Hand-over note after the customer visit

The customer sells automation equipment from a catalogue to technical colleges, laboratories and small machine builders. They want a compact ball screw linear axis with its own servo motor, and expect to sell 400 a year.

**Work**
- Stroke 200 mm, lying flat, with 40 kg on the slider.
- 500 mm/s, with 340 N continuous and 1,170 N peak thrust.
- Return to a point within 0.03 mm, approached from one side.
- Signals for home and for both ends of travel.

**Room**
- At most 520 mm long, 230 mm wide and 110 mm high, and 9 kg with its motor.
- Nothing fixed may stand above the work face, because buyers' plates overhang it.

**Must fit**
- Machine table: M6 screws from below in two rows 72 mm apart, four per row at 100 mm pitch. Two 5 mm pins stand 200 mm apart, midway between screws and 19 mm inside one row.
- Work plate: four M5 on 66 × 101 mm, and two 4 mm pins 101 mm apart.
- Buyers' 200 V, 200 W servo: 60 mm flange, 50 mm pilot, four screws on a 70 mm circle, keyed 14 × 30 mm shaft, body 77 mm long. It gives 0.64 N m rated and 2.2 N m peak at up to 3,000 rpm. The amplifier stays in their cabinet.
- Accessories clamp along the sides with M5 square nuts.

**Use**
- Dry rooms, inside a machine guard.
- Students and fitters want to see the guide and the drive working with every cover on.
- Greasing must need nothing taken off. A motor change must leave the screw's bearings and the guide alone. All outside cables unplug at the axis.

**Money and shop**
The cost to make should stay under €600 without the motor, for a catalogue price near €1,400. We are a small actuator shop. Tooling may cost €10,000 in all, and one fitter builds each axis by hand.

**Design reasoning**

## What the motor and stroke settle

At 3,000 rpm and 500 mm/s, a direct 1:1 drive needs a 10 mm lead: 3,000 / 60 × 10 = 500 mm/s. With 85 % assumed efficiency, 0.64 N m gives 0.64 × 2π × 0.85 / 0.010 = 342 N, and 2.2 N m gives about 1,170 N. A 5 mm lead would halve the speed and a 20 mm lead would halve the thrust.

The load cases are:
- payload: 40 × 9.81 = 392 N down;
- peak thrust at the work face, 30 mm above the screw: 1,170 × 0.030 = 35 N m of pitch;
- peak thrust at the drive-end housing, 48 mm above its foot: 56 N m.

## Fitting 200 mm of stroke into 520 mm

| Question | Chosen | Rejected | Why |
|---|---|---|---|
| Motor place | beside the bed, belt driven | in line | 421 mm to the housing's front, plus 77 mm of motor and 30 mm of shaft, is 528 mm before any coupling clearance |
| Side or below | beside | below | a 60 mm motor under a 98 mm axis breaks the 110 mm limit |
| Screw place | above one rail | beside it | half a 44 mm block plus half a 34 mm nut puts thrust 39 mm off the rail: 46 N m of yaw |
| Screw grade | rolled, C7 | ground | one-sided return doesn't need ground lead accuracy, and rolled costs less |
| Bed | extrusion | milled from solid | the channel would mostly become chips |

The slider is 90 mm long and the nut's flange adds 10 mm. With 330 mm between bumpers, 230 mm of movement remains: the stroke plus 15 mm at each end.

## Keeping the motor out of the slider's way

Two 24-tooth, 5 mm pitch pulleys and a 325 mm belt give 102.5 mm centres. The motor lies 20 mm lower than the screw and 100.5 mm to the side. Its 86 mm wide cover then clears the slider's wing by 2.5 mm. A 300 mm belt would give 90 mm centres and put the cover inside the bed's wall. At screw height, the cover would stand 10 mm above the work face.

At peak torque the belt carries 2.2 / 0.0191 = 115 N. It is set to pull the shafts together with 130 N, or 65 N a span, so the slack span keeps 65 − 115/2 = 7 N. The motor's plate slides ±1.5 mm, pushed by an M4 jack screw. The pulleys have fixed flanges, so they go on together with the belt while this plate is slack.

## Holding the screw

The screw is 15 mm across. With a 12.6 mm root and 380 mm span, simply supported, it whirls near (π/2)/0.38² × √(E/ρ) × 0.0126/4 ≈ 175 Hz, or 10,500 rpm. That is well above 3,000.

Two 12 × 28 × 8 mm angular contact bearings, back to back, take thrust both ways. A locknut clamps their inner rings and a retainer their outer rings. The retainer's flange stands 0.8 mm off the housing, so it clamps the bearings and not the housing. The far bearing's outer ring floats, so a warm screw can grow.

The housing has four M6 in two rows. At 8 kN each, its 24 mm foot starts to lift near 32 kN × 3.5 mm = 112 N m, twice the 56 N m.

## Getting the nut between guide and work face

The guide block's top is 20 mm below the screw, and the nut's way has a 17.5 mm radius, so 2.5 mm of metal lies under it. Button heads hold the block, because a 5 mm high cap head would strike the nut.

The carriage is split into saddle and slider, so the screw, nut and bearing blocks can be built on the bench and lowered in. All four nut screws enter the slider, whose far end reaches down as a keel so that the whole flange seats on one face. The nut can shift 0.25 mm any way in its screw holes and is tightened last, close to the housing, to take the screw's line.

The guide is size 20 with one long block. Its direct load is hundreds of newtons, and the 35 N m of pitch counts as a few kilonewtons more, against a catalogue rating above 10 kN.

## Pieces, at 400 a year

| Pieces | Material | Process and what it asks |
|---|---|---|
| Base, slider, motor cover | 6063-T6 | extruded, then milled; constant sections, three dies |
| Bearing housing, end block | 6061-T6 | milled; one shared outline |
| Saddle, end cap, drive plate, motor plate | 6061-T6 | milled, few set-ups |
| Jack block | 6061-T6 | sawn bar, drilled in a jig |
| Retainer; spacers | 11SMnPb30; C45 | turned; spacers hardened and ground, as the seal runs on one |
| Sensor flag, lead keepers | stainless 304 | laser cut, keepers bent |
| Socket plate | 5052-H32 | laser cut |
| Belt case and sides | DC01, 1.5 mm | laser cut, bent, welded, painted |
| Windows | polycarbonate, 2 mm | routed |
| Bumpers | urethane rubber | cut from sheet |
| Trim strips | PET film | cut, self-adhesive |

Screw, guide, motor, bearings, pulleys, belt, sensors and connectors are bought.

## Sensors, leads and overruns

A flag on the saddle passes three slot sensors. The limits trip 3 mm past the stroke, leaving 12 mm before the bumpers. Stopping there from full speed takes 0.5² / (2 × 0.012) = 10.4 m/s². Payload, slider and rotating parts act as an estimated 68 kg, so that is about 710 N, below the motor's peak. At that peak the stop takes 7.3 mm, which leaves sensor and amplifier 4.7 mm, or 9 ms, to react; their delays must still be added up.

No cable moves. Sensor leads lie in a groove in the bed and leave through a grommet. Power, encoder and sensor sockets sit on the motor cover's end. The motor's own plugs are reached through a hatch.

## Order of build and service

1. Fit sensors, keepers and rail to the base, then slide on the guide block with its saddle.
2. Build screw, nut, slider and both bearing blocks on the bench. Lower them onto dowels and bolt the blocks from below.
3. Bolt slider to saddle and tighten the nut.
4. Fit end cap, drive plate, motor plate, jack and motor, then belt and pulleys. Set the tension.
5. Fit the motor cover, sockets, plugs, belt case and windows.

For a motor change, the belt case, pulleys and motor cover come off; bearings and guide stay. Grease nipples that open only to the top would be shut off by any work plate that overhangs them, so both are reached from the side away from the motor. The slider stands 29 mm past mid-stroke, toward the motor. The nut's nipple sits on an elbow, 77 mm up: a 16 mm wide gun coupling passes 7 mm above the 62 mm wall and 6 mm below the plate. Without the elbow it would be at 61 mm, behind the wall. The guide's nipple points 13° upward through a 20 mm opening in the side window, where the coupling needs 17 mm.

## Check against the brief

| Target | Verdict |
|---|---|
| 200 mm stroke | met: the slider moves 230 mm from bumper to bumper |
| 40 kg, flat | met for static guide load with the payload centred on the slider; life and overhung loads to be tested |
| 500 mm/s | met at 3,000 rpm |
| 340 / 1,170 N | to be tested: calculated with no margin, at 85 % efficiency; the drag of seals, nut and bearings must first be worked out |
| 0.03 mm return | to be tested, cold and warm: some 320 mm of screw grows 0.03 mm in 8 K |
| Home and end signals | met: three sensors |
| 520 × 230 × 110 mm | met: 472 × 205 × 98 mm with screw heads and pins |
| 9 kg | met on an estimate of 7.3 kg; to be weighed |
| Nothing fixed above the work face | met: highest screw head 89.7 mm, face 91 mm |
| Table, work plate, motor | met: patterns as given, M6 on 72 × 100 mm with pins 200 mm apart, M5 on 66 × 101 mm, 50 mm pilot with four screws on a 70 mm circle |
| Side nuts | met: 8.5 mm slots for 8 mm nuts, but they slide in with the end cap off, and the motor cover hides part of one side |
| Guide and drive visible | met: the belt through the case's windows, the rail from slightly above through those in both walls |
| Greasing | met, also under a plate that overhangs the nipples: both are reached from the side away from the motor with every cover on, if that side is left free for the gun |
| Motor change, unplugging | met: bearings and guide stay in place, and all outside cables end at three sockets |
| €600 to make, €10,000 tooling | not costed, so open until parts, dies and hours are priced; served by the rolled screw, single rail, extrusions and shared block outline |

Weak spots, of which the last stays open:
- There is no brake, so the axis must lie flat.
- The top is open, each side window has a 20 mm opening, and both rely on the machine's guard; tapped holes allow a cover over the top later.
- An unbraked full-speed overrun may put 4.5 to 5.8 kN on the housing, an estimate still to be tested. That exceeds the load at which its foot starts to lift. It counts as a crash, after which bearings, nut and the housing's foot screws and dowels must be checked. The foot lifts from 112 / 0.048 = 2,330 N. To take 0.5 × 68 × 0.5² = 8.5 J below that, an evenly stiff bumper must give 2 × 8.5 / 2,330 = 7.3 mm. The ring bumper is only 5 mm thick, so it must be made thicker before release; the length limit leaves 48 mm.

design.py (build123d, millimetres) builds the pieces and their assembly, and ends with product, the parts list, where each made piece names the folder of its shop programs. Its other words: bodies: what moves as one, the first standing still; joins: how the copies of a body hold; joints: a tree, each at 0 in the pose drawn; couples: gears, screws, belts and cables; cables: drawn only; order: each copy with the way it comes from, and how far; show: about six seconds of the product at work; in_place: wound, tied or threaded where it sits; carries: the load of its use; yearly: how many are made in a year; spec: the ratings, loads, sizes and flows of such a product; drives: what moves each axis; tools: tool points with their payload; unit: two parts of one bought reducer or screw. Part 1 of 3:

FILE: design.py
"""Ball screw linear axis, 95 mm frame, 200 mm stroke, with a folded-back 200 W servo motor.

x runs along the screw from the far end to the belt case, y = 0 is the screw, z = 0 the underside.
"""

from dataclasses import dataclass
from math import atan2, cos, degrees, radians, sin, sqrt, tau

from build123d import *


# ---------------------------------------------------------------- along the axis
LENGTH = 470
STROKE = 200
FREE_SCREW = 330  # between the bumpers
SCREW_Z = 61
PANE_T = 2
CASE_W, CASE_H, CASE_D = 197, 86, 47
CAP_T = 11
BLOCK_T = 24
BUMPER_T = 13
RING_T = 5
PLATE_X = LENGTH - PANE_T - CASE_D  # back of the drive plate and of the belt case
END_BLOCK_X = CAP_T
BUMPER_X = END_BLOCK_X + BLOCK_T
RING_X = BUMPER_X + BUMPER_T + FREE_SCREW
RETAINER_X = RING_X + RING_T
HOUSING_X = PLATE_X - BLOCK_T
SLIDER_X = 186

# ---------------------------------------------------------------- base
BASE_X, BASE_W, BASE_H = 4, 95, 62
BASE_END = PLATE_X - 0.2  # the drive plate seats on the housing alone
BASE_WALL = 4
FLOOR_Z = 13  # the milled floor under the blocks
LEDGE_Y, LEDGE_Z = 30.5, 21.5
LEAD_WAY_Y, LEAD_WAY_Z = 24, 7.5  # groove for the sensor leads
LIP_Y, LIP_T, LIP_GAP, RIB_T = 42, 2, 1.5, 1.5
FOOT_GROOVE_Z, FOOT_GROOVE_DEPTH = (2, 5.5), 2
T_SLOT_Z, T_SLOT_MOUTH, T_SLOT_LIP = 13.75, 5.5, 2
T_SLOT_W, T_SLOT_DEPTH = 8.5, 5.3  # takes DIN 562 M5 square nuts
TRIM_Z, TRIM_W, TRIM_DEPTH, TRIM_T, TRIM_PLAY = 43.5, 16, 0.8, 0.5, 0.2  # the extruded channel and the strip that lies in it
NOTCH_X, NOTCH_L, NOTCH_Z, NOTCH_R = 182, 100, 35, 3
PORT_X, PORT_Z, PORT_D = 384, 29, 11
SIDE_PANE_L, SIDE_PANE_H, SIDE_PANE_PITCH, SIDE_SCREW_Z = 120, 30, 110, 54.5
MOUNT_X, MOUNT_PITCH, MOUNT_Y = 62, 100, 36
DATUM_X, DATUM_Y, DATUM_D = (112, 312), -17, 5.01  # H7 for two ISO 2338 pins in the machine's table, in line with the rail
FOOT_ROWS = ((6, 34), (17, 14))
FOOT_DOWEL_X, FOOT_DOWEL_PITCH = 17, 39

# ---------------------------------------------------------------- linear guide, size 20 (HSR20LR)
RAIL_X, RAIL_L, RAIL_W, RAIL_H, RAIL_Z = 38, 350, 20, 18, 11
RAIL_FIRST, RAIL_PITCH, RAIL_SEAT_PLAY = 20, 60, 0.5
RAIL_SEAT_R = 5  # the seat ends this far past the rail, 2 mm under the end block but clear of the housing
GUIDE_L, GUIDE_W, GUIDE_H, GUIDE_STEEL_L, GUIDE_LIFT = 90, 44, 30, 67, 4
GUIDE_HOLES = (50, 32)
GUIDE_THREAD_L = 6  # the HSR20LR block is tapped M5 x 6
GUIDE_TOP = RAIL_Z + GUIDE_H
GUIDE_NIPPLE_Z = GUIDE_TOP - 5

# ---------------------------------------------------------------- slider and saddle
SLIDER_L, SLIDER_W, SLIDER_TOP, WING_H = 90, 110, 91, 26
WING_T, WING_R = 9, 4
TROUGH_Y, TROUGH_Z = 29, 73
HUMP_Y, HUMP_Z, CROWN_R = 23.5, 80, 21.5
SPLIT_Z = 60  # between slider and saddle
NUT_WAY_D = 35  # the nut centres itself on the screw before it is tightened
KEEL_L, KEEL_Z, KEEL_MOUTH = 12, 44, 20  # the slider's far end reaches down round the nut, whose whole flange seats on this one face
WING_HOLES = (66, 101)
TIE_HOLES = (40, 56)
FLAG_HOLE_PITCH, FLAG_HOLE_Z = 9, 69.5  # on the near wing, for an outside flag
PIN_D, PIN_L, PIN_OUT = 4, 16, 7
SADDLE_W, SADDLE_STEP_L, SADDLE_STEP_Z = 70, 18, 51
SADDLE_X = KEEL_L + 0.5 - SLIDER_L / 2  # its far end, clear of the keel
SADDLE_LIP, SADDLE_PLAY = 5, 0.5  # the near lip is the HSR20 block's datum shoulder; the play is all at the far one
PUSH_PITCH, PUSH_Z, PUSH_L = 40, GUIDE_TOP - 2, 10  # set screws that push the block against that shoulder
SADDLE_Z = GUIDE_TOP - SADDLE_LIP
SADDLE_GRIP = 5  # under the heads of the screws into the block, so that their tips stay clear of its threads' ends
FLAG_L, FLAG_T, FLAG_Z, FLAG_SCREW_PITCH, FLAG_SCREW_Z = 20, 1, (28, 52), 11, 47

# ---------------------------------------------------------------- ball screw 15 x 10
SCREW_D, LEAD, BALL_D, BALL_CIRCLE = 15, 10, 3.2, 15.8
NUT_D, NUT_L, NUT_FLANGE_D, NUT_FLANGE_T, NUT_CIRCLE = 34, 57, 57, 10, 45
FIXED_BEARING = (12, 28, 8)  # 7001: bore, outside, width
FAR_BEARING = (10, 26, 8)  # 6000-2RS
FAR_JOURNAL_D = FAR_BEARING[0] + 0.01  # m5
SEAL = (16, 24, 3)
CIRCLIP = (9.6, 13.6, 1)  # DIN 471 for a 10 mm shaft
SPACER_D, SPACER_L, SPACER_PLAY = 16, 8, 0.05
LOCKNUT_D, LOCKNUT_AF, LOCKNUT_L, LOCKNUT_PITCH = 22, 19, 8, 1
SPIGOT_IN, CLAMP_GAP = 3, 0.8  # the retainer's flange stays clear even on a pair at the ISO 492 limit, 0.5 narrow
SPIGOT_L = SPIGOT_IN + CLAMP_GAP
FIXED_X = HOUSING_X + SPIGOT_IN
FIXED_SEAT_L = SPIGOT_IN + 2 * FIXED_BEARING[2]
FAR_SEAT_L = 16
FAR_X = END_BLOCK_X + FAR_SEAT_L - 1 - FAR_BEARING[2]  # 1 mm of room to float
SHAFT_X = FAR_X - 4
LOCKNUT_X = HOUSING_X + FIXED_SEAT_L + SPACER_L

# ---------------------------------------------------------------- greasing
NIPPLE_AF, NIPPLE_L, NIPPLE_BEND, NIPPLE_REACH, NIPPLE_THREAD_L = 8, 12, 8, 15, 5  # 90 degree elbows with the DIN 71412 head
EXTENSION_AF, EXTENSION_L = 9, 12  # brings the guide's nipple out from under the nut's flange
ELBOW_L, ELBOW_BEND, ELBOW_RISE = 11, 6, 8  # lifts the nut's nipple above the base's wall
NUT_NIPPLE_TURN, GUIDE_NIPPLE_RISE = 45, 13  # degrees: from straight away from the slider toward the near side; up, toward the near window's opening
GREASE_WAY_D = 20  # the opening in the side window, for a gun's 16 mm coupling
RELIEF_W, RELIEF_L, RELIEF_DEPTH = 12, 11, 6  # in the end block, for the guide's nipple when the bumper is struck

# ---------------------------------------------------------------- bearing blocks, bumpers and end cap
BLOCK_TOP, BLOCK_TOP_Y = 86, 18
SHOULDER_Y, SHOULDER_Z, SHOULDER_SLOPE = 31, 84, 30
ARM_Y, ARM_Z = (45.5, 43.5), (63, 76)  # at the arm's underside and top
STEM_Y = 30
FACE_HOLE_Y, FACE_HOLE_Z = 24, (36, 73)
LID_HOLE_Y, LID_HOLE_X = 12.5, (8, 12)  # for the top cover: on the end block, on the housing
SHAFT_WAY_D = 22
BUMPER_R, BUMPER_FLATS, BUMPER_SLOT, BUMPER_TURN, BUMPER_CIRCLE = 24, (-7, 16), 20, 30, 38
RETAINER_D, RETAINER_BORE, RETAINER_CIRCLE, SPIGOT_PLAY = 46, 17, 36, 0.04
RETAINER_L = HOUSING_X - CLAMP_GAP - RETAINER_X
SEAL_SEAT_L = 5
RING_BORE, RING_CIRCLE = 17, 27  # its screws' heads stay inside the slider's bore
STEP_D, STEP_L, STEP_HEAD, STEP_THREAD_L = 4, 5, (6, 3), 5  # the bumpers' M3 shoulder screws
STEP_WAY_D, STEP_SQUEEZE = STEP_D + 0.2, 0.3  # their shoulders seat in spot faces, so that the heads pinch the rubber
CAP_LIP, CAP_TOP_Y, CAP_TOP_Z, CAP_CROWN_Z = 3.8, 40, 85.5, 88.5
CAP_PLUG_Y, CAP_PLUG_Z, CAP_PLAY, CAP_R = 38, 26, 0.4, 3.5

# ---------------------------------------------------------------- belt drive, HTD 5M, 1:1
BELT_PITCH, BELT_TEETH, BELT_W, BELT_BACK = 5, 65, 15, 1.7
TEETH, PULLEY_D, GROOVE_W, GROOVE_DEPTH, TIP_R = 24, 37.05, 3.2, 2.2, 0.4
CENTRES = (BELT_TEETH - TEETH) * BELT_PITCH / 2
MOTOR_Z = 41
MOTOR_Y = sqrt(CENTRES**2 - (SCREW_Z - MOTOR_Z) ** 2)
BELT_TILT = degrees(atan2(MOTOR_Z - SCREW_Z, MOTOR_Y))
HUB_D, HUB_L, FACE_W, HUB_SCREW_Z = 28, 7.5, 17, 4
FLANGE_D, FLANGE_T, FLANGE_EDGE = 42, 1.5, 0.9
PULLEY_L = HUB_L + FACE_W + 2 * FLANGE_T
PULLEY_X = PLATE_X + 16.5  # the hubs' set screws stand clear of the motor plate
TEETH_MID = HUB_L + FLANGE_T + FACE_W / 2
SCREW_END = (10, 3, 1.8, 1.4)  # DIN 6885: shaft, key, depth in the shaft, depth in the hub
MOTOR_END = (14, 5, 3, 2.3)
SCREW_KEY_L, SCREW_KEY_X, BORE_PLAY = 20, PULLEY_X + 11.5, 0.02

# ---------------------------------------------------------------- motor (HG-KR23K sizes) and its plates
MOTOR_W, MOTOR_L, MOTOR_FLANGE_T, ENCODER_L = 60, 77, 7, 22
MOTOR_PILOT_D, MOTOR_PILOT_L, MOTOR_CIRCLE, MOTOR_SHAFT_L = 50, 3, 70, 30
PLUG = (24, 14, 13)  # long, wide, high: they end 47 above the shaft, and stand in the cover's hatch
PLUG_SEAT, PLUG_SCREW_PITCH = 4, 16
POWER_PLUG, ENCODER_PLUG = (-38, 11), (-65, -4)  # x, y from the flange's middle
PLATE_T, LOCKNUT_WAY_D, KEY_HOLE_D = 10, 34, 4  # a tube spanner and a key reach the locknut with the plate on
PLATE_PLAY = 0.25  # a side, for the welded case, whose sides spring in under their screws
MOTOR_SHIFT = (-1.5, 1.5)  # to slide the belt on, to tension it
MOTOR_WAY_PLAY, MOTOR_WAY_R = 1, 5.5
MOTOR_PLATE_T, MOTOR_PLATE_R = 8, 3
MOTOR_PLATE_HALF = [(44, 22), (29, 31), (-29, 31), (-48, 25)]
LOCK_HOLES = [(-40, -20), (-40, 20), (38.5, -13), (38.5, 13)]  # from the motor's axis
JACK_BLOCK, JACK_Y, JACK_Z = (8, 10, 26), 45, 46  # the block of the jack screw that tensions the belt, and its middle
JACK_L, JACK_BLOCK_PITCH = 16, 16
MOTOR_X = PLATE_X + PLATE_T
MOTOR_KEY_L, MOTOR_KEY_X = 20, MOTOR_X + 17

# ---------------------------------------------------------------- belt case
CASE_T, CASE_BEND_R = 1.5, 2.5
CASE_Y = CASE_W / 2 - BASE_W / 2 - CASE_T  # its middle
CASE_SCREW_PITCH, CASE_SCREW_WAY = 45, 3.8  # wide holes let the case be set flush with the underside
PANE_L, PANE_PITCH, PANE_R, OPENING_R = 168, 157, 2, 3
TOP_PANE_X, TOP_PANE_W, TOP_PANE_PITCH, TOP_OPENING = 28, 30, 23, (19, 146)
END_PANE_W, END_PANE_PITCH, END_OPENING = 60, 49, (44, 140)
CLINCH_HOLE = 4.2  # for M3 self-clinching nuts

# ---------------------------------------------------------------- motor cover
COVER_REACH = 200  # from its back to the front of the belt case
COVER_W, COVER_H, COVER_WALL, COVER_R = 86, 74, 2, 6
BAND_W, BAND_H = 38, 3
HATCH_X, HATCH_W, HATCH_R = 17, 60, 6
SCREW_PORTS, SCREW_PORT_BOSS, SCREW_PORT_SLIT = (76, 64), 6.4, 1.3
SOCKET_PLATE_T = 3
SOCKET_PITCH, SOCKET_Z, SOCKET_D, SOCKET_IN, SOCKET_SCREW_PITCH = 25, -2, 14, 10, 26
SOCKET_FLANGE_T, SOCKET_NOSE_D, SOCKET_NOSE_L = 3, 16, 16  # the sockets go in from inside, with their leads on
LEAD_SLOT_W = PORT_D + 1  # open toward the drive plate, so that the cover slides on over the sensor leads
EARTH_STUD, EARTH_POINT = (12.5, -27), (-25, 39)  # y, z from the motor's axis: on the socket plate; on the drive plate, in the hatch
LUG_T, LUG_REACH, BARREL_D, LOCK_WASHER_T = 0.8, 12, 3.4, 0.9
COVER_X = LENGTH - COVER_REACH + SOCKET_PLATE_T
COVER_L = PLATE_X - COVER_X

# ---------------------------------------------------------------- travel and sensors
TRAVEL_MID = BUMPER_X + BUMPER_T + (FREE_SCREW + NUT_FLANGE_T) / 2  # the slider's middle at half stroke
TRAVEL = (TRAVEL_MID - STROKE / 2 - SLIDER_X, TRAVEL_MID + STROKE / 2 - SLIDER_X)
LIMIT_REACH = STROKE / 2 + FLAG_L / 2 + 3  # the limits trip 3 mm past the stroke
SENSOR_X = (TRAVEL_MID - LIMIT_REACH, TRAVEL_MID + LIMIT_REACH - 28, TRAVEL_MID + LIMIT_REACH)  # limit, home, limit
SENSOR_Y = -(SADDLE_W + FLAG_T) / 2
SENSOR_PITCH, SENSOR_FOOT_T, SENSOR_L = 19, 2.5, 7
SENSOR_PLUG_AT, SENSOR_PLUG_L = (SENSOR_L / 2, 8.3, 3), 6
LEAD_D, GROMMET_BORE, GROMMET_NOSE = 2.4, 8, 12  # the nose bridges the gap to the motor cover
KEEPER_X, KEEPER_L, KEEPER_PITCH = (185, 280, 375), 18, 11  # they fence the leads off from the guide block
KEEPER_Y, KEEPER_H, KEEPER_T, KEEPER_BEND_R = (-4.5, 12), 9, 1, 1  # y from its screws

# ---------------------------------------------------------------- threads, fits and holes
PITCH = {2: 0.4, 3: 0.5, 4: 0.7, 5: 0.8, 6: 1}
CLEARANCE = {2: 2.4, 3: 3.4, 4: 4.5, 5: 5.5, 6: 6.6}
DOWEL_D, DOWEL_L, DOWEL_TIGHT, DOWEL_SLIP, REAM_STOCK = 4, 12, 3.98, 4.02, 0.2  # ISO 2338 pins in reamed holes
EDGE, LEAD_IN = 0.3, 0.5  # at small holes; at bores and spigots
WASHER_T = 0.8
RIGHT, LEFT, BACK, FRONT, UP, DOWN = (1, 0, 0), (-1, 0, 0), (0, 1, 0), (0, -1, 0), (0, 0, 1), (0, 0, -1)


@dataclass(frozen=True)
class Holes:
    """Like holes in one face. depth: of the thread or reamed length, or the wall if they go through. sink: counterbore, across and deep."""

    name: str
    mouths: list
    into: tuple
    d: float
    depth: float
    kind: str = "drill"
    through: bool = True
    sink: tuple = (0, 0)

    @property
    def drill_d(self):
        return {"tap": round(self.d - PITCH.get(self.d, 0), 1), "ream": round(self.d) - REAM_STOCK, "drill": self.d}[self.kind]

    @property
    def drill_depth(self):
        return self.depth + (0 if self.through else 3 * PITCH[self.d] if self.kind == "tap" else 1)

    def section(self):
        """Half the section, as radius and depth."""
        r, (sink_d, sink_depth) = self.d / 2, self.sink
        if sink_d:
            mouth = [(sink_d / 2, 0), (sink_d / 2, sink_depth), (r, sink_depth)]
        else:
            mouth = [(r, 0)] if self.kind == "drill" else [(r + EDGE, 0), (r, EDGE)]
        core = self.drill_d / 2
        end = [(0, self.depth)] if self.through else [(core, self.depth), (core, self.drill_depth), (0, self.drill_depth + 0.6 * core)]
        return [(0, 0), *mouth, (r, self.depth), *end]

    def seats(self, place=Location(), lift=0):
        """Where the screws' heads bear once the piece stands at place, each with z out of its hole."""
        way = Vector(self.into)
        return [place * Location(Plane(Vector(p) + way * (self.sink[1] - lift), z_dir=-way)) for p in self.mouths]

    def threads(self):
        return [thread(self.d, p, tuple(Vector(p) + Vector(self.into) * self.depth)) for p in self.mouths]


def tapped(name, mouths, into, d, depth, through=False, sink=(0, 0)):
    return Holes(name, mouths, into, d, depth, "tap", through, sink)


def reamed(name, mouths, into, d, depth=DOWEL_L / 2):
    return Holes(name, mouths, into, d, depth + (d == DOWEL_SLIP), "ream", False)


def clear(name, mouths, into, screw, wall, sink=(0, 0)):
    return Holes(name, mouths, into, CLEARANCE[screw], wall, sink=sink)


def thread(d, start, end, male=False, pitch=None):
    return {"male": male, "d": d, "pitch": pitch or PITCH[d], "from": list(start), "to": list(end)}


def pair(pitch, middle=0):
    return (middle - pitch / 2, middle + pitch / 2)


def grid(a, b):
    return [(u, v) for u in pair(a) for v in pair(b)]


def circle(d, angles, u=0, v=0):
    return [(u + d / 2 * cos(radians(a)), v + d / 2 * sin(radians(a))) for a in angles]


def on_x(x, points):
    return [(x, y, z) for y, z in points]


def on_y(y, points):
    return [(x, y, z) for x, z in points]


def on_z(z, points):
    return [(x, y, z) for x, y in points]


def both_sides(half):
    """A whole outline from the corners of its right half, listed upward."""
    return half + [(-u, *rest) for u, *rest in reversed(half)]


def outline(corners):
    """A face through corners (u, v) or (u, v, radius)."""
    with BuildSketch() as face:
        with BuildLine():
            Polyline([c[:2] for c in corners], close=True)
        make_face()
        for r in {c[2] for c in corners if len(c) > 2 and c[2]}:
            spots = [Vector(c[:2]) for c in corners if len(c) > 2 and c[2] == r]
            fillet([v for v in face.vertices() if any((Vector(v) - s).length < 1e-4 for s in spots)], r)
    return face.sketch


def turned(section):
    """A solid of revolution about z through (radius, z)."""
    with BuildPart() as solid:
        revolve(Plane.XZ * outline(section), Axis.Z)
    return solid.part


def drill(*groups):
    """Cuts the holes in the piece that is being built."""
    for holes in groups:
        tool = turned(holes.section())
        with Locations(*(Plane(p, z_dir=holes.into) for p in holes.mouths)):
            add(tool, mode=Mode.SUBTRACT)


def bush(bore, outside, length, edge=EDGE):
    """Half the section of a ring with all four edges broken."""
    a, b = bore / 2, outside / 2
    return [(a, edge), (a + edge, 0), (b - edge, 0), (b, edge), (b, length - edge), (b - edge, length), (a + edge, length), (a, length - edge)]


# ---------------------------------------------------------------- hole patterns, each in its piece's coordinates
FOOT_SCREWS = [(x, y) for x, pitch in FOOT_ROWS for y in pair(pitch)]
FOOT_DOWELS = [(FOOT_DOWEL_X, y) for y in pair(FOOT_DOWEL_PITCH)]
FACE_SCREWS = [(y, z) for y in pair(2 * FACE_HOLE_Y) for z in FACE_HOLE_Z]
FACE_DOWELS = [(y, sum(FACE_HOLE_Z) / 2) for y in pair(2 * FACE_HOLE_Y)]
RAIL_SCREWS = [(RAIL_X + x, 0) for x in range(RAIL_FIRST, RAIL_L, RAIL_PITCH)]
NUT_SCREWS = circle(NUT_CIRCLE, (30, 150, 210, 330))
TIE_DOWELS = [(0, y) for y in pair(TIE_HOLES[1])]
FLAG_SCREWS = [(x, FLAG_SCREW_Z) for x in pair(FLAG_SCREW_PITCH)]
SIDE_SCREWS = [(x, SIDE_SCREW_Z) for x in pair(SIDE_PANE_PITCH, NOTCH_X)]
CASE_SCREWS = [(PLATE_T / 2, z) for z in pair(CASE_SCREW_PITCH, CASE_H / 2)]
RETAINER_SCREWS = circle(RETAINER_CIRCLE, (0, 90, 180, 270))
RING_SCREWS = circle(RING_CIRCLE, (45, 225))
MOTOR_SCREWS = circle(MOTOR_CIRCLE, (45, 135, 225, 315))
JACK_BLOCK_SCREWS = [(JACK_Y, z) for z in pair(JACK_BLOCK_PITCH, JACK_Z)]
SOCKETS = [(y, SOCKET_Z) for y in (-SOCKET_PITCH, 0, SOCKET_PITCH)]
PLATE_W, PLATE_H = (size - 2 * (CASE_T + PLATE_PLAY) for size in (CASE_W, CASE_H))

BASE_RAIL = tapped("rail screws", on_z(RAIL_Z, RAIL_SCREWS), DOWN, 5, RAIL_Z, through=True)
BASE_DOWELS = reamed("block dowels", [(x0 + x, y, FLOOR_Z) for x0 in (END_BLOCK_X, HOUSING_X) for x, y in FOOT_DOWELS], DOWN, DOWEL_TIGHT)
BASE_FEET = clear("block screws", [(x0 + x, y, 0) for x0 in (END_BLOCK_X, HOUSING_X) for x, y in FOOT_SCREWS], UP, 6, FLOOR_Z, (11, 6.5))
LEDGE_SCREWS = sorted(x for spots, pitch in ((SENSOR_X, SENSOR_PITCH), (KEEPER_X, KEEPER_PITCH)) for x0 in spots for x in pair(pitch, x0))
BASE_SENSORS = Holes("sensor and keeper screws", [(x, SENSOR_Y, 0) for x in LEDGE_SCREWS], UP, 3, LEDGE_Z, "tap", sink=(4.5, 13))  # tapped from below
BASE_MOUNTS = tapped("mounting holes", [(x, y, 0) for x in range(MOUNT_X, PLATE_X, MOUNT_PITCH) for y in pair(2 * MOUNT_Y)], UP, 6, 12)
BASE_DATUMS = Holes("locating holes", [(x, DATUM_Y, FLOOR_Z) for x in DATUM_X], DOWN, DATUM_D, FLOOR_Z, "ream")
BASE_PANES = [tapped("window screws", on_y(-way[1] * BASE_W / 2, SIDE_SCREWS), way, 3, BASE_WALL, through=True) for way in (BACK, FRONT)]
BASE_PORTS = [Holes("port", [(PORT_X, -way[1] * BASE_W / 2, PORT_Z)], way, PORT_D, BASE_WALL) for way in (BACK, FRONT)]

BLOCK_FEET = tapped("foot screws", on_z(FLOOR_Z, FOOT_SCREWS), UP, 6, 12)
BLOCK_DOWELS = reamed("foot dowels", on_z(FLOOR_Z, FOOT_DOWELS), UP, DOWEL_SLIP)
END_BLOCK_LID, HOUSING_LID = (tapped("top cover screws", [(x, y, BLOCK_TOP) for y in pair(2 * LID_HOLE_Y)], DOWN, 4, 7) for x in LID_HOLE_X)
END_BLOCK_BUMPER = tapped("bumper screws", on_x(BLOCK_T, circle(BUMPER_CIRCLE, range(-60, 240, 60), v=SCREW_Z)), LEFT, 3, 7, sink=(STEP_WAY_D, STEP_SQUEEZE))
END_BLOCK_CAP = tapped("cap screws", on_x(0, FACE_SCREWS), RIGHT, 4, 11)
HOUSING_RETAINER = tapped("retainer screws", [(0, y, SCREW_Z + z) for y, z in RETAINER_SCREWS], RIGHT, 4, 8)
HOUSING_PLATE = tapped("plate screws", on_x(BLOCK_T, FACE_SCREWS), LEFT, 5, 12)
HOUSING_DOWELS = reamed("plate dowels", on_x(BLOCK_T, FACE_DOWELS), LEFT, DOWEL_TIGHT)
CAP_HOLES = clear("cap screws", on_x(0, FACE_SCREWS), RIGHT, 4, CAP_T, (8, 4.5))
BUMPER_HOLES = Holes("shoulder screws", on_z(BUMPER_T, circle(BUMPER_CIRCLE, (90, 270))), DOWN, STEP_WAY_D, BUMPER_T, sink=(6.8, BUMPER_T - STEP_L))
RETAINER_HOLES = clear("retainer screws", on_z(0, RETAINER_SCREWS), UP, 4, RETAINER_L, (7.5, 4.5))
RETAINER_RING = tapped("ring screws", on_z(0, RING_SCREWS), UP, 3, 7, sink=(STEP_WAY_D, STEP_SQUEEZE))
RING_HOLES = Holes("shoulder screws", on_z(0, RING_SCREWS), UP, STEP_WAY_D, RING_T)

SLIDER_WORK = tapped("work screws", on_z(SLIDER_TOP, grid(*WING_HOLES)), DOWN, 5, 10)
SLIDER_PINS = reamed("work pins", [(0, y, SLIDER_TOP) for y in pair(WING_HOLES[1])], DOWN, DOWEL_TIGHT, PIN_L - PIN_OUT)
SLIDER_TIES = clear("saddle screws", on_z(HUMP_Z, grid(*TIE_HOLES)), DOWN, 5, HUMP_Z - SPLIT_Z, (10, 14))
SLIDER_DOWELS = reamed("saddle dowels", on_z(SPLIT_Z, TIE_DOWELS), UP, DOWEL_SLIP)
SLIDER_FLAG = tapped("outside flag screws", [(x, -SLIDER_W / 2, FLAG_HOLE_Z) for x in pair(FLAG_HOLE_PITCH)], BACK, 3, 5)
SLIDER_NUT = [tapped("nut screws", [(-SLIDER_L / 2, y, SCREW_Z + z) for y, z in NUT_SCREWS if (z < 0) == in_keel], RIGHT, 5, KEEL_L if in_keel else 13, in_keel) for in_keel in (False, True)]
SADDLE_GUIDE = clear("guide screws", on_z(SPLIT_Z, grid(*GUIDE_HOLES)), DOWN, 5, SPLIT_Z - GUIDE_TOP, (10, SPLIT_Z - GUIDE_TOP - SADDLE_GRIP))
SADDLE_TIES = tapped("slider screws", on_z(SPLIT_Z, grid(*TIE_HOLES)), DOWN, 5, 12)
SADDLE_DOWELS = Holes("slider dowels", on_z(SPLIT_Z, TIE_DOWELS), DOWN, DOWEL_TIGHT, SPLIT_Z - SADDLE_Z, "ream")
SADDLE_PUSH = tapped("push screws", [(x, SADDLE_W / 2, PUSH_Z) for x in pair(PUSH_PITCH)], FRONT, 3, (SADDLE_W - GUIDE_W) / 2 - SADDLE_PLAY, through=True)
SADDLE_FLAG = tapped("flag screws", on_y(-SADDLE_W / 2, FLAG_SCREWS), BACK, 3, 6)
KEEPER_HOLES = clear("keeper screws", [(x, 0, KEEPER_T) for x in pair(KEEPER_PITCH)], DOWN, 3, KEEPER_T)
FLAG_HOLES = clear("flag screws", on_z(FLAG_T, FLAG_SCREWS), DOWN, 3, FLAG_T)

PLATE_HOLES = clear("housing screws", on_x(PLATE_T, FACE_SCREWS), LEFT, 5, PLATE_T)
PLATE_DOWELS = Holes("housing dowels", on_x(0, FACE_DOWELS), RIGHT, DOWEL_SLIP, PLATE_T, "ream")
PLATE_COVER = clear("cover screws", [(PLATE_T, MOTOR_Y + y, MOTOR_Z + z) for y, z in grid(*SCREW_PORTS)], LEFT, 3, PLATE_T)
PLATE_LOCKS = tapped("motor plate screws", [(PLATE_T, MOTOR_Y + y, MOTOR_Z + z) for y, z in LOCK_HOLES], LEFT, 4, PLATE_T, through=True)
PLATE_EARTH = tapped("earth screw", [(0, MOTOR_Y + EARTH_POINT[0], MOTOR_Z + EARTH_POINT[1])], RIGHT, 4, PLATE_T, through=True)
PLATE_JACK = tapped("jack block screws", on_x(PLATE_T, JACK_BLOCK_SCREWS), LEFT, 4, PLATE_T, through=True)
PLATE_KEY = Holes("key hole", [(LOCKNUT_X + LOCKNUT_L / 2 - PLATE_X, 0, (CASE_H + PLATE_H) / 2)], DOWN, KEY_HOLE_D, (CASE_H + PLATE_H - LOCKNUT_WAY_D) / 2 - SCREW_Z + 1)
PLATE_CASE = [tapped("case screws", on_y(CASE_Y - way[1] * PLATE_W / 2, CASE_SCREWS), way, 3, 8) for way in (BACK, FRONT)]
MOTOR_PLATE_HOLES = tapped("motor screws", on_x(0, MOTOR_SCREWS), RIGHT, 5, MOTOR_PLATE_T, through=True)
JACK_BLOCK_HOLES = clear("block screws", [(JACK_BLOCK[0] / 2, 0, z) for z in pair(JACK_BLOCK_PITCH)], LEFT, 4, JACK_BLOCK[0])
JACK_BLOCK_TAP = tapped("jack screw", [(0, -JACK_BLOCK[1] / 2, 0)], BACK, 4, JACK_BLOCK[1], through=True)

CASE_TOP_NUTS = Holes("top clinch nuts", [(TOP_PANE_X + x, y, CASE_H) for x, y in grid(TOP_PANE_PITCH, PANE_PITCH)], DOWN, CLINCH_HOLE, CASE_T)
CASE_END_NUTS = Holes("end clinch nuts", [(CASE_D, y, CASE_H / 2 + z) for z, y in grid(END_PANE_PITCH, PANE_PITCH)], LEFT, CLINCH_HOLE, CASE_T)
CASE_SIDE_HOLES = Holes("case screws", on_z(CASE_T, CASE_SCREWS), DOWN, CASE_SCREW_WAY, CASE_T)
TOP_PANE_HOLES = clear("screws", on_z(PANE_T, grid(PANE_PITCH, TOP_PANE_PITCH)), DOWN, 3, PANE_T)
END_PANE_HOLES = clear("screws", on_z(PANE_T, grid(PANE_PITCH, END_PANE_PITCH)), DOWN, 3, PANE_T)
SIDE_PANE_HOLES = clear("screws", [(x, SIDE_SCREW_Z - BASE_H + SIDE_PANE_H / 2, PANE_T) for x in pair(SIDE_PANE_PITCH)], DOWN, 3, PANE_T)
SIDE_PANE_WAY = Holes("grease opening", [(0, 0, PANE_T)], DOWN, GREASE_WAY_D, PANE_T)

COVER_ENDS = [Holes("end screws", on_x(x, grid(*SCREW_PORTS)), way, 3, 12, "tap") for x, way in ((0, RIGHT), (COVER_L, LEFT))]
SOCKET_PLATE_HOLES = clear("cover screws", on_z(0, grid(*SCREW_PORTS)), UP, 3, SOCKET_PLATE_T)
SOCKET_PLATE_EARTH = clear("earth stud", on_z(0, [EARTH_STUD]), UP, 4, SOCKET_PLATE_T)
SOCKET_PLATE_WAYS = Holes("sockets", on_z(0, SOCKETS), UP, SOCKET_NOSE_D + 0.5, SOCKET_PLATE_T)
SOCKET_PLATE_FIXINGS = clear("socket screws", [(y, v, 0) for y, z in SOCKETS for v in pair(SOCKET_SCREW_PITCH, z)], UP, 3, SOCKET_PLATE_T)

# holes of the bought units
RAIL_HOLES = Holes("rail screws", on_z(RAIL_Z + RAIL_H, RAIL_SCREWS), DOWN, 6, RAIL_H, sink=(9.5, 8.5))
GUIDE_TAPS = Holes("saddle screws", on_z(GUIDE_TOP, grid(*GUIDE_HOLES)), DOWN, 5, GUIDE_THREAD_L, "tap")
GUIDE_NIPPLE = Holes("nipple", [(-GUIDE_L / 2, 0, GUIDE_NIPPLE_Z)], RIGHT, 6, 7, "tap")
NUT_HOLES = clear("nut screws", on_z(-NUT_FLANGE_T, NUT_SCREWS), UP, 5, NUT_FLANGE_T, (9.5, 5.5))
NUT_NIPPLE = Holes("nipple", [(-NUT_FLANGE_D / 2, 0, -NUT_FLANGE_T / 2)], RIGHT, 6, 7, "tap")
EXTENSION_TAP = Holes("nipple", [(0, 0, EXTENSION_L)], DOWN, 6, 7, "tap")
ELBOW_TAP = Holes("nipple", [(0, ELBOW_RISE, ELBOW_BEND)], FRONT, 6, 7, "tap")
LOCKNUT_SET = tapped("set screw", [(0, LOCKNUT_AF / 2, LOCKNUT_L / 2)], FRONT, 3, (LOCKNUT_AF - FIXED_BEARING[0]) / 2 + LEAD_IN, through=True)
SCREW_PULLEY_SET, MOTOR_PULLEY_SET = ([tapped("set screw", [(u, v, HUB_SCREW_Z)], way, 4, (HUB_D - end[0]) / 2 + LEAD_IN, through=True)
                                       for (u, v), way in zip(circle(HUB_D, (0, 90)), (LEFT, FRONT))] for end in (SCREW_END, MOTOR_END))
MOTOR_HOLES = Holes("motor screws", on_x(-MOTOR_FLANGE_T, MOTOR_SCREWS), RIGHT, 5.8, MOTOR_FLANGE_T)
MOTOR_PLUG_TAPS = Holes("plug screws", [(x, y, MOTOR_W / 2 + PLUG_SEAT) for x0, y in (POWER_PLUG, ENCODER_PLUG) for x in pair(PLUG_SCREW_PITCH, x0)], DOWN, 2, 5, "tap")
PLUG_HOLES = clear("plug screws", [(x, 0, PLUG[2]) for x in pair(PLUG_SCREW_PITCH)], DOWN, 2, PLUG[2], (4.3, 4.5))
SOCKET_TAPS = tapped("socket screws", [(0, v, 0) for v in pair(SOCKET_SCREW_PITCH)], UP, 3, SOCKET_FLANGE_T, through=True)
SENSOR_HOLES = clear("sensor screws", [(x, 0, SENSOR_FOOT_T) for x in pair(SENSOR_PITCH)], DOWN, 3, SENSOR_FOOT_T)


# ================================================================ the body
def base_section(stock=0):
    """The extruded channel; stock stands on the underside and the floor, which are milled later."""
    side, inner, r = BASE_W / 2, BASE_W / 2 - BASE_WALL, 0.5
    mouth, room, trim = pair(T_SLOT_MOUTH, T_SLOT_Z), pair(T_SLOT_W, T_SLOT_Z), pair(TRIM_W, TRIM_Z)
    rib = BASE_H - LIP_T - LIP_GAP

    def recess(z, depth, radius):
        return [(side, z[0], radius), (side - depth, z[0], radius), (side - depth, z[1], radius), (side, z[1], radius)]

    t_slot = [(side, mouth[0], r), (side - T_SLOT_LIP, mouth[0], r), (side - T_SLOT_LIP, room[0], r), (side - T_SLOT_DEPTH, room[0], r),
              (side - T_SLOT_DEPTH, room[1], r), (side - T_SLOT_LIP, room[1], r), (side - T_SLOT_LIP, mouth[1], r), (side, mouth[1], r)]
    top = [(side, BASE_H, 1.5), (LIP_Y, BASE_H, r), (LIP_Y, BASE_H - LIP_T, r), (inner, BASE_H - LIP_T, r),
           (inner, rib, r), (LIP_Y, rib, r), (LIP_Y, rib - RIB_T, r), (inner, rib - RIB_T, r)]
    floor = [(inner, LEDGE_Z, 1), (LEDGE_Y, LEDGE_Z, 1), (LEDGE_Y, LEAD_WAY_Z, r), (LEAD_WAY_Y, LEAD_WAY_Z, r), (LEAD_WAY_Y, FLOOR_Z + stock)]
    return outline(both_sides([(side, -stock, min(r, stock)), *recess(FOOT_GROOVE_Z, FOOT_GROOVE_DEPTH, r), *t_slot, *recess(trim, TRIM_DEPTH, 0), *top, *floor]))


def make_base():
    with BuildPart() as base:
        extrude(Plane.YZ.offset(BASE_X) * base_section(), BASE_END - BASE_X, dir=RIGHT)
        with BuildSketch(Plane.XY.offset(RAIL_Z)):  # the rail lies against the near shoulder
            with Locations((RAIL_X + RAIL_L / 2, RAIL_SEAT_PLAY / 2)):
                RectangleRounded(RAIL_L + 2 * RAIL_SEAT_R, RAIL_W + RAIL_SEAT_PLAY, RAIL_SEAT_R)
        extrude(amount=FLOOR_Z - RAIL_Z, mode=Mode.SUBTRACT)
        with BuildSketch(Plane.XZ):  # a window notch in each wall
            with Locations((NOTCH_X, BASE_H)):
                RectangleRounded(NOTCH_L, 2 * (BASE_H - NOTCH_Z), NOTCH_R)
        extrude(amount=BASE_W, both=True, mode=Mode.SUBTRACT)
        drill(BASE_RAIL, BASE_DOWELS, BASE_FEET, BASE_SENSORS, BASE_MOUNTS, BASE_DATUMS, *BASE_PANES, *BASE_PORTS)
    return base.part


TRIM_RUNS = {"short": (BASE_X, NOTCH_X - NOTCH_L / 2), "long": (NOTCH_X + NOTCH_L / 2, BASE_END)}


def trim_strip(start, end):
    with BuildPart() as strip:
        with BuildSketch():
            Rectangle(end - start - 2 * TRIM_PLAY, TRIM_W - 2 * TRIM_PLAY)
        extrude(amount=TRIM_T)
    return strip.part


def make_short_trim():
    return trim_strip(*TRIM_RUNS["short"])


def make_long_trim():
    return trim_strip(*TRIM_RUNS["long"])


def pane(length, width, *holes):
    with BuildPart() as window:
        with BuildSketch():
            RectangleRounded(length, width, PANE_R)
        extrude(amount=PANE_T)
        drill(*holes)
    return window.part


def make_side_window():
    return pane(SIDE_PANE_L, SIDE_PANE_H, SIDE_PANE_HOLES, SIDE_PANE_WAY)


SLOPE_FOOT_Y = SHOULDER_Y + (SHOULDER_Z - ARM_Z[1]) * sin(radians(SHOULDER_SLOPE)) / cos(radians(SHOULDER_SLOPE))
BLOCK_CORNERS = both_sides([(STEM_Y, FLOOR_Z), (STEM_Y, ARM_Z[0]), (ARM_Y[0], ARM_Z[0]), (ARM_Y[1], ARM_Z[1]), (SLOPE_FOOT_Y, ARM_Z[1]),
                            (SHOULDER_Y, SHOULDER_Z), (BLOCK_TOP_Y, SHOULDER_Z), (BLOCK_TOP_Y, BLOCK_TOP)])


def bearing_block(seat_d, seat_l, holes):
    """The stepped block of both ends, with its bearing seat open toward -x."""
    r, way = seat_d / 2, SHAFT_WAY_D / 2
    bore = turned([(0, 0), (r + LEAD_IN, 0), (r, LEAD_IN), (r, seat_l), (way, seat_l), (way, BLOCK_T), (0, BLOCK_T)])
    with BuildPart() as block:
        extrude(Plane.YZ * outline(BLOCK_CORNERS), BLOCK_T, dir=RIGHT)
        with Locations(Plane((0, 0, SCREW_Z), z_dir=RIGHT)):
            add(bore, mode=Mode.SUBTRACT)
        drill(BLOCK_FEET, BLOCK_DOWELS, *holes)
    return block.part


FIXED_SEAT_D, FAR_SEAT_D = FIXED_BEARING[1] + 0.01, FAR_BEARING[1] + 0.02  # H7 for ISO 15 bearings


def make_bearing_housing():
    return bearing_block(FIXED_SEAT_D, FIXED_SEAT_L, (HOUSING_LID, HOUSING_RETAINER, HOUSING_PLATE, HOUSING_DOWELS))


def nipple_relief():
    with BuildSketch() as face:
        with Locations(Location((0, GUIDE_NIPPLE_Z), 180 - GUIDE_NIPPLE_RISE)):
            with Locations((RELIEF_L / 2, 0)):
                SlotCenterToCenter(RELIEF_L, RELIEF_W)
    return Plane.YZ.offset(BLOCK_T) * face.sketch


def make_end_block():
    body, relief = bearing_block(FAR_SEAT_D, FAR_SEAT_L, (END_BLOCK_LID, END_BLOCK_BUMPER, END_BLOCK_CAP)), nipple_relief()
    with BuildPart() as block:
        add(body)
        extrude(relief, RELIEF_DEPTH, dir=LEFT, mode=Mode.SUBTRACT)
    return block.part


def cap_section():
    side = BASE_W / 2
    with BuildSketch() as face:
        with BuildLine():
            Polyline((-CAP_TOP_Y, CAP_TOP_Z), (-side, BASE_H + CAP_PLAY), (-side, 0), (side, 0), (side, BASE_H + CAP_PLAY), (CAP_TOP_Y, CAP_TOP_Z))
            ThreePointArc((CAP_TOP_Y, CAP_TOP_Z), (0, CAP_CROWN_Z), (-CAP_TOP_Y, CAP_TOP_Z))
        make_face()
        fillet(face.vertices().group_by(Axis.Y)[-1], 2)
    return face.sketch


def cap_relief():
    """What is cut from the cap's inner side, so that the rest plugs into the channel."""
    side, top = BASE_W / 2 + 10, BASE_H + CAP_PLAY
    return outline(both_sides([(side, -10), (side, top), (CAP_PLUG_Y, top, CAP_R), (CAP_PLUG_Y, CAP_PLUG_Z, CAP_R)]))


def make_end_cap():
    with BuildPart() as cap:
        extrude(Plane.YZ * cap_section(), CAP_T, dir=RIGHT)
        extrude(Plane.YZ.offset(CAP_LIP) * cap_relief(), CAP_T, dir=RIGHT, mode=Mode.SUBTRACT)
        drill(CAP_HOLES)
    return cap.part


def bumper_section():
    with BuildSketch() as face:
        Circle(BUMPER_R)
        with Locations((sum(BUMPER_FLATS) / 2, 0)):
            Rectangle(BUMPER_FLATS[1] - BUMPER_FLATS[0], 2 * BUMPER_R + 2, mode=Mode.INTERSECT)
        with Locations((-BUMPER_R / 2, 0)):  # open at one side, to go on past the screw
            SlotCenterToCenter(BUMPER_R, BUMPER_SLOT, mode=Mode.SUBTRACT)
        fillet([v for v in face.vertices() if abs(v.X) > 1], 2)
    return face.sketch


def make_end_bumper():
    with BuildPart() as bumper:
        extrude(bumper_section(), BUMPER_T, dir=UP)
        drill(BUMPER_HOLES)
    return bumper.part


def make_ring_bumper():
    with BuildPart() as ring:
        with BuildSketch():
            Circle(RETAINER_D / 2)
            Circle(RING_BORE / 2, mode=Mode.SUBTRACT)
        extrude(amount=RING_T)
        drill(RING_HOLES)
    return ring.part


SPIGOT_D = FIXED_BEARING[1] - SPIGOT_PLAY
SEAL_SEAT_D = SEAL[1] - 0.04  # press fit for a DIN 3760 seal


def make_retainer():
    """Presses the outer rings of the bearing pair against the housing's shoulder, and carries the seal."""
    r, spigot, seat, bore, end = RETAINER_D / 2, SPIGOT_D / 2, SEAL_SEAT_D / 2, RETAINER_BORE / 2, RETAINER_L + SPIGOT_L
    section = [(bore, 0), (r - EDGE, 0), (r, EDGE), (r, RETAINER_L - EDGE), (r - EDGE, RETAINER_L), (spigot, RETAINER_L), (spigot, end - EDGE),
               (spigot - EDGE, end), (seat + EDGE, end), (seat, end - EDGE), (seat, end - SEAL_SEAT_L), (bore, end - SEAL_SEAT_L)]
    with BuildPart() as retainer:
        revolve(Plane.XZ * outline(section), Axis.Z)
        drill(RETAINER_HOLES, RETAINER_RING)
    return retainer.part


def make_spacer():  # hardened and ground: the seal runs on one of the two
    with BuildPart() as spacer:
        revolve(Plane.XZ * outline(bush(FIXED_BEARING[0] + SPACER_PLAY, SPACER_D, SPACER_L)), Axis.Z)
    return spacer.part


# ================================================================ the slider
def slider_section(stock=0):
    """The winged extrusion, as deep as the keel; stock stands on the wing tops."""
    side, wing, under = SLIDER_W / 2, SLIDER_W / 2 - WING_T, SLIDER_TOP - WING_H
    half = [(SADDLE_W / 2, KEEL_Z, 1), (SADDLE_W / 2, under, 1), (side, under, WING_R), (side, SLIDER_TOP + stock), (wing, SLIDER_TOP + stock),
            (wing, TROUGH_Z, 1.5), (TROUGH_Y, TROUGH_Z, 1), (HUMP_Y, HUMP_Z, 1)]
    body = outline(both_sides(half))
    with BuildSketch() as face:
        with Locations((0, SCREW_Z)):
            Circle(CROWN_R)
        with Locations((0, TROUGH_Z)):
            Rectangle(2 * CROWN_R, CROWN_R, align=(Align.CENTER, Align.MIN), mode=Mode.INTERSECT)
        add(body)
        fillet([v for v in face.vertices() if abs(v.Y - HUMP_Z) < 0.01 and abs(v.X) < CROWN_R / 2], 12)
        with Locations((0, SCREW_Z)):
            Circle(NUT_WAY_D / 2, mode=Mode.SUBTRACT)
            Rectangle(KEEL_MOUTH, NUT_WAY_D, align=(Align.CENTER, Align.MAX), mode=Mode.SUBTRACT)
        fillet([v for v in face.vertices() if abs(abs(v.X) - KEEL_MOUTH / 2) < 0.01 and v.Y < SCREW_Z], 0.5)
    return face.sketch


def make_slider():
    with BuildPart() as slider:
        extrude(Plane.YZ * slider_section(), SLIDER_L / 2, both=True)
        with Locations((SLIDER_L / 2, 0, KEEL_Z)):  # seat on the saddle
            Box(SLIDER_L - KEEL_L, SADDLE_W, SPLIT_Z - KEEL_Z, align=(Align.MAX, Align.CENTER, Align.MIN), mode=Mode.SUBTRACT)
        drill(SLIDER_WORK, SLIDER_PINS, SLIDER_TIES, SLIDER_DOWELS, *SLIDER_NUT, SLIDER_FLAG)
    return slider.part


def saddle_plan():
    return outline([(SADDLE_X, -SADDLE_W / 2), (SLIDER_L / 2, -SADDLE_W / 2), (SLIDER_L / 2, SADDLE_W / 2), (SADDLE_X, SADDLE_W / 2)])


def make_saddle():
    with BuildPart() as saddle:
        extrude(Plane.XY.offset(SADDLE_Z) * saddle_plan(), SPLIT_Z - SADDLE_Z, dir=UP)
        with BuildSketch(Plane.YZ):  # trough for the nut
            with Locations((0, SCREW_Z)):
                Circle(NUT_WAY_D / 2)
        extrude(amount=SLIDER_L / 2, both=True, mode=Mode.SUBTRACT)
        with Locations((SLIDER_L / 2, 0, SADDLE_STEP_Z)):
            Box(SADDLE_STEP_L, SADDLE_W, SPLIT_Z - SADDLE_STEP_Z, align=(Align.MAX, Align.CENTER, Align.MIN), mode=Mode.SUBTRACT)
        with Locations((SADDLE_X, -GUIDE_W / 2, SADDLE_Z)):  # seat for the guide block
            Box(SLIDER_L, GUIDE_W + SADDLE_PLAY, SADDLE_LIP, align=Align.MIN, mode=Mode.SUBTRACT)
        with Locations((GUIDE_STEEL_L / 2, -SADDLE_W / 2, SADDLE_Z)):  # the lips end with the block's steel body
            Box(SLIDER_L / 2, SADDLE_W, SADDLE_LIP, align=Align.MIN, mode=Mode.SUBTRACT)
        drill(SADDLE_GUIDE, SADDLE_TIES, SADDLE_DOWELS, SADDLE_PUSH, SADDLE_FLAG)
    return saddle.part


def make_sensor_flag():
    with BuildPart() as flag:
        with BuildSketch():
            with Locations((0, sum(FLAG_Z) / 2)):
                RectangleRounded(FLAG_L, FLAG_Z[1] - FLAG_Z[0], 1)
        extrude(amount=FLAG_T)
        drill(FLAG_HOLES)
    return flag.part


def make_lead_keeper():
    (heel, toe), low = KEEPER_Y, KEEPER_T - KEEPER_H
    section = [(heel, 0), (toe - KEEPER_T, 0, KEEPER_BEND_R), (toe - KEEPER_T, low), (toe, low), (toe, KEEPER_T, KEEPER_BEND_R + KEEPER_T), (heel, KEEPER_T)]
    with BuildPart() as keeper:
        extrude(Plane.YZ * outline(section), KEEPER_L / 2, both=True)
        drill(KEEPER_HOLES)
    return keeper.part


# ================================================================ the belt drive
MOTOR_WAY = (MOTOR_W + MOTOR_SHIFT[1] - MOTOR_SHIFT[0] + MOTOR_WAY_PLAY, MOTOR_W + 2 * MOTOR_WAY_PLAY)
MOTOR_WAY_Y = MOTOR_Y + sum(MOTOR_SHIFT) / 2


def make_drive_plate():
    with BuildPart() as plate:
        with BuildSketch(Plane.YZ):
            with Locations((CASE_Y, CASE_H / 2)):
                RectangleRounded(PLATE_W, PLATE_H, 2)
            with Locations((0, SCREW_Z)):
                Circle(LOCKNUT_WAY_D / 2, mode=Mode.SUBTRACT)
            with Locations((MOTOR_WAY_Y, MOTOR_Z)):
                RectangleRounded(*MOTOR_WAY, MOTOR_WAY_R, mode=Mode.SUBTRACT)
        extrude(amount=PLATE_T)
        drill(PLATE_HOLES, PLATE_DOWELS, PLATE_COVER, PLATE_LOCKS, PLATE_JACK, PLATE_EARTH, PLATE_KEY, *PLATE_CASE)
    return plate.part


MOTOR_SEAT_D = MOTOR_PILOT_D + 0.03
LOCK_SLOTS = [((y - MOTOR_SHIFT[1], z), (y - MOTOR_SHIFT[0] + (5 if y > 0 else 0), z)) for y, z in LOCK_HOLES]  # the outer two are forks


def motor_plate_section():
    return outline([(y, z, MOTOR_PLATE_R) for y, z in MOTOR_PLATE_HALF] + [(y, -z, MOTOR_PLATE_R) for y, z in reversed(MOTOR_PLATE_HALF)])

def make_motor_plate():
    r = MOTOR_SEAT_D / 2
    seat = turned([(0, 0), (r + LEAD_IN, 0), (r, LEAD_IN), (r, MOTOR_PLATE_T), (0, MOTOR_PLATE_T)])
    with BuildPart() as plate:
        extrude(Plane.YZ * motor_plate_section(), MOTOR_PLATE_T, dir=RIGHT)
        with Locations(Plane.YZ):
            add(seat, mode=Mode.SUBTRACT)
        with BuildSketch(Plane.YZ):
            for (y0, z), (y1, _) in LOCK_SLOTS:
                with Locations(((y0 + y1) / 2, z)):
                    SlotCenterToCenter(y1 - y0, CLEARANCE[4])
        extrude(amount=MOTOR_PLATE_T, mode=Mode.SUBTRACT)
        drill(MOTOR_PLATE_HOLES)
    return plate.part


def make_jack_block():
    with BuildPart() as block:
        Box(*JACK_BLOCK)
        drill(JACK_BLOCK_HOLES, JACK_BLOCK_TAP)
    return block.part


def case_section(inset):
    """The case seen from the side, inset from its outer face."""
    r = CASE_BEND_R + CASE_T - inset
    return outline([(0, inset), (CASE_D - inset, inset, r), (CASE_D - inset, CASE_H - inset, r), (0, CASE_H - inset)])


def make_belt_case():
    """Top, end and bottom, bent from one sheet."""
    with BuildPart() as case:
        extrude(Plane.XZ * case_section(0), CASE_W / 2, both=True)
        extrude(Plane.XZ * case_section(CASE_T), CASE_W / 2, both=True, mode=Mode.SUBTRACT)
        with BuildSketch(Plane.XY.offset(CASE_H)):
            with Locations((TOP_PANE_X, 0)):
                RectangleRounded(*TOP_OPENING, OPENING_R)
        extrude(amount=-CASE_T, mode=Mode.SUBTRACT)
        with BuildSketch(Plane.YZ.offset(CASE_D)):
            with Locations((0, CASE_H / 2)):
                RectangleRounded(END_OPENING[1], END_OPENING[0], OPENING_R)
        extrude(amount=-CASE_T, mode=Mode.SUBTRACT)
        drill(CASE_TOP_NUTS, CASE_END_NUTS)
    return case.part


def make_case_side():
    with BuildPart() as side:
        extrude(case_section(CASE_T), CASE_T, dir=UP)
        drill(CASE_SIDE_HOLES)
    return side.part


def make_top_window():
    return pane(PANE_L, TOP_PANE_W, TOP_PANE_HOLES)


def make_end_window():
    return pane(PANE_L, END_PANE_W, END_PANE_HOLES)


def cover_outline(inset=0):
    """A rounded box with a raised band on top and below."""
    y, z, band = COVER_W / 2 - inset, COVER_H / 2 - inset, BAND_W / 2 - 0.4 * inset
    upper = [(y, z, COVER_R - inset), (band + BAND_H, z, 1), (band, z + BAND_H, 1)]
    return outline(both_sides([(u, -v, r) for u, v, r in reversed(upper)] + upper))


def cover_section():
    outside, inside = cover_outline(), cover_outline(COVER_WALL)
    with BuildSketch() as face:
        add(outside)
        add(inside, mode=Mode.SUBTRACT)
        for y, z in grid(*SCREW_PORTS):  # screw ports, open toward the middle
            with Locations(Location((y, z), degrees(atan2(-z / abs(z), -y / abs(y))))):
                Circle(SCREW_PORT_BOSS / 2)
                Circle(COVER_ENDS[0].drill_d / 2, mode=Mode.SUBTRACT)
                Rectangle(SCREW_PORT_BOSS, SCREW_PORT_SLIT, align=(Align.MIN, Align.CENTER), mode=Mode.SUBTRACT)
    return face.sketch


def make_motor_cover():
    with BuildPart() as cover:
        extrude(Plane.YZ * cover_section(), COVER_L, dir=RIGHT)
        with BuildSketch(Plane.XY.offset(COVER_H / 2 - COVER_WALL - 1)):  # the hatch runs out at the drive plate
            with Locations((HATCH_X, 0)):
                RectangleRounded(COVER_L, HATCH_W, HATCH_R, align=(Align.MIN, Align.CENTER))
        extrude(amount=2 * (COVER_WALL + BAND_H), mode=Mode.SUBTRACT)
        with BuildSketch(Plane.XZ.offset(COVER_W / 2)):  # slot for the grommet's nose
            with Locations((COVER_L, PORT_Z - MOTOR_Z)):
                SlotCenterToCenter(2 * (PLATE_X - PORT_X), LEAD_SLOT_W)
        extrude(amount=-COVER_WALL, mode=Mode.SUBTRACT)
        drill(*COVER_ENDS)
    return cover.part


def make_socket_plate():
    with BuildPart() as plate:
        extrude(cover_outline(), SOCKET_PLATE_T, dir=UP)
        drill(SOCKET_PLATE_HOLES, SOCKET_PLATE_EARTH, SOCKET_PLATE_WAYS, SOCKET_PLATE_FIXINGS)
    return plate.part


# ================================================================ bought units
RAIL_CORNERS = both_sides([(RAIL_W / 2, RAIL_Z), (RAIL_W / 2, RAIL_Z + 6), (RAIL_W / 2 - 3, RAIL_Z + 9), (RAIL_W / 2 - 3, RAIL_Z + 11),
                           (RAIL_W / 2, RAIL_Z + 14), (RAIL_W / 2, RAIL_Z + RAIL_H - 2), (RAIL_W / 2 - 2, RAIL_Z + RAIL_H)])


def make_guide_rail():
    with BuildPart() as rail:
        extrude(Plane.YZ.offset(RAIL_X) * outline(RAIL_CORNERS), RAIL_L, dir=RIGHT)
        drill(RAIL_HOLES)
    return rail.part


def make_guide_block():
    """Steel body between two return caps with their end seals."""
    low, way = RAIL_Z + GUIDE_LIFT, outline(RAIL_CORNERS)
    with BuildPart() as block:
        with Locations((0, 0, low)):
            Box(GUIDE_STEEL_L, GUIDE_W, GUIDE_TOP - low, align=(Align.CENTER, Align.CENTER, Align.MIN))
            Box(GUIDE_L, GUIDE_W - 1, GUIDE_TOP - low - 0.5, align=(Align.CENTER, Align.CENTER, Align.MIN))
        with BuildSketch(Plane.YZ):
            add(way)
            offset(amount=0.05, kind=Kind.INTERSECTION)
        extrude(amount=GUIDE_L, both=True, mode=Mode.SUBTRACT)
        with BuildSketch(Plane.YZ.offset(GUIDE_L / 2)):  # the plugged second grease hole
            with Locations((0, GUIDE_NIPPLE_Z)):
                Circle(3.5)
        extrude(amount=-2, mode=Mode.SUBTRACT)
        drill(GUIDE_TAPS, GUIDE_NIPPLE)
    return block.part


def keyway(shaft, key, depth, length, z):
    """Cuts a DIN 6885 keyway in a shaft along z, on its +x side."""
    with BuildSketch(Plane.YZ.offset(shaft / 2 - depth)) as slot:
        with Locations((0, z)):
            SlotOverall(length, key, rotation=90)
    extrude(slot.sketch, depth, dir=RIGHT, mode=Mode.SUBTRACT)


def make_ball_screw():
    """z is the product's x. Rolled right-hand track, ends machined for the bearings, locknut and pulley."""
    far, r, near, seat, end = FAR_JOURNAL_D / 2, SCREW_D / 2, FIXED_BEARING[0] / 2, SCREW_END[0] / 2, PULLEY_X + PULLEY_L
    start, stop, clip = FAR_X + FAR_BEARING[2], FIXED_X - SPACER_L, FAR_X - CIRCLIP[2] - 0.1
    section = [(0, SHAFT_X), (far - LEAD_IN, SHAFT_X), (far, SHAFT_X + LEAD_IN), (far, clip), (CIRCLIP[0] / 2, clip), (CIRCLIP[0] / 2, FAR_X), (far, FAR_X),
               (far, start), (r, start), (r, stop), (near, stop), (near, PULLEY_X - LEAD_IN), (near - LEAD_IN, PULLEY_X), (seat, PULLEY_X),
               (seat, end - LEAD_IN), (seat - LEAD_IN, end), (0, end)]
    with BuildPart() as track:
        with BuildLine() as helix:
            Helix(LEAD, LEAD, BALL_CIRCLE / 2)
        with BuildSketch(Plane.XZ):
            with Locations((BALL_CIRCLE / 2, 0)):
                Circle(BALL_D / 2)
        sweep(path=helix.line, is_frenet=True)
    with BuildPart() as screw:
        revolve(Plane.XZ * outline(section), Axis.Z)
        with Locations(*(Location((0, 0, z), (0, 0, 45)) for z in range(start + 5, stop - LEAD - 3, LEAD))):
            add(track.part, mode=Mode.SUBTRACT, clean=False)
        keyway(*SCREW_END[:3], SCREW_KEY_L, SCREW_KEY_X)
    return screw.part


def make_ball_nut():
    """The flange's seat is z = 0."""
    with BuildPart() as nut:
        with BuildSketch():
            Circle(NUT_FLANGE_D / 2)
            Rectangle(NUT_FLANGE_D + 1, NUT_D + 0.2, mode=Mode.INTERSECT)
        extrude(amount=-NUT_FLANGE_T)
        Cylinder(NUT_D / 2, NUT_L - NUT_FLANGE_T, align=(Align.CENTER, Align.CENTER, Align.MIN))
        chamfer(nut.edges().sort_by(Axis.Z)[-1], 1)
        Cylinder(SCREW_D / 2 + 0.05, 2 * NUT_L, mode=Mode.SUBTRACT)
        drill(NUT_HOLES, NUT_NIPPLE)
    return nut.part
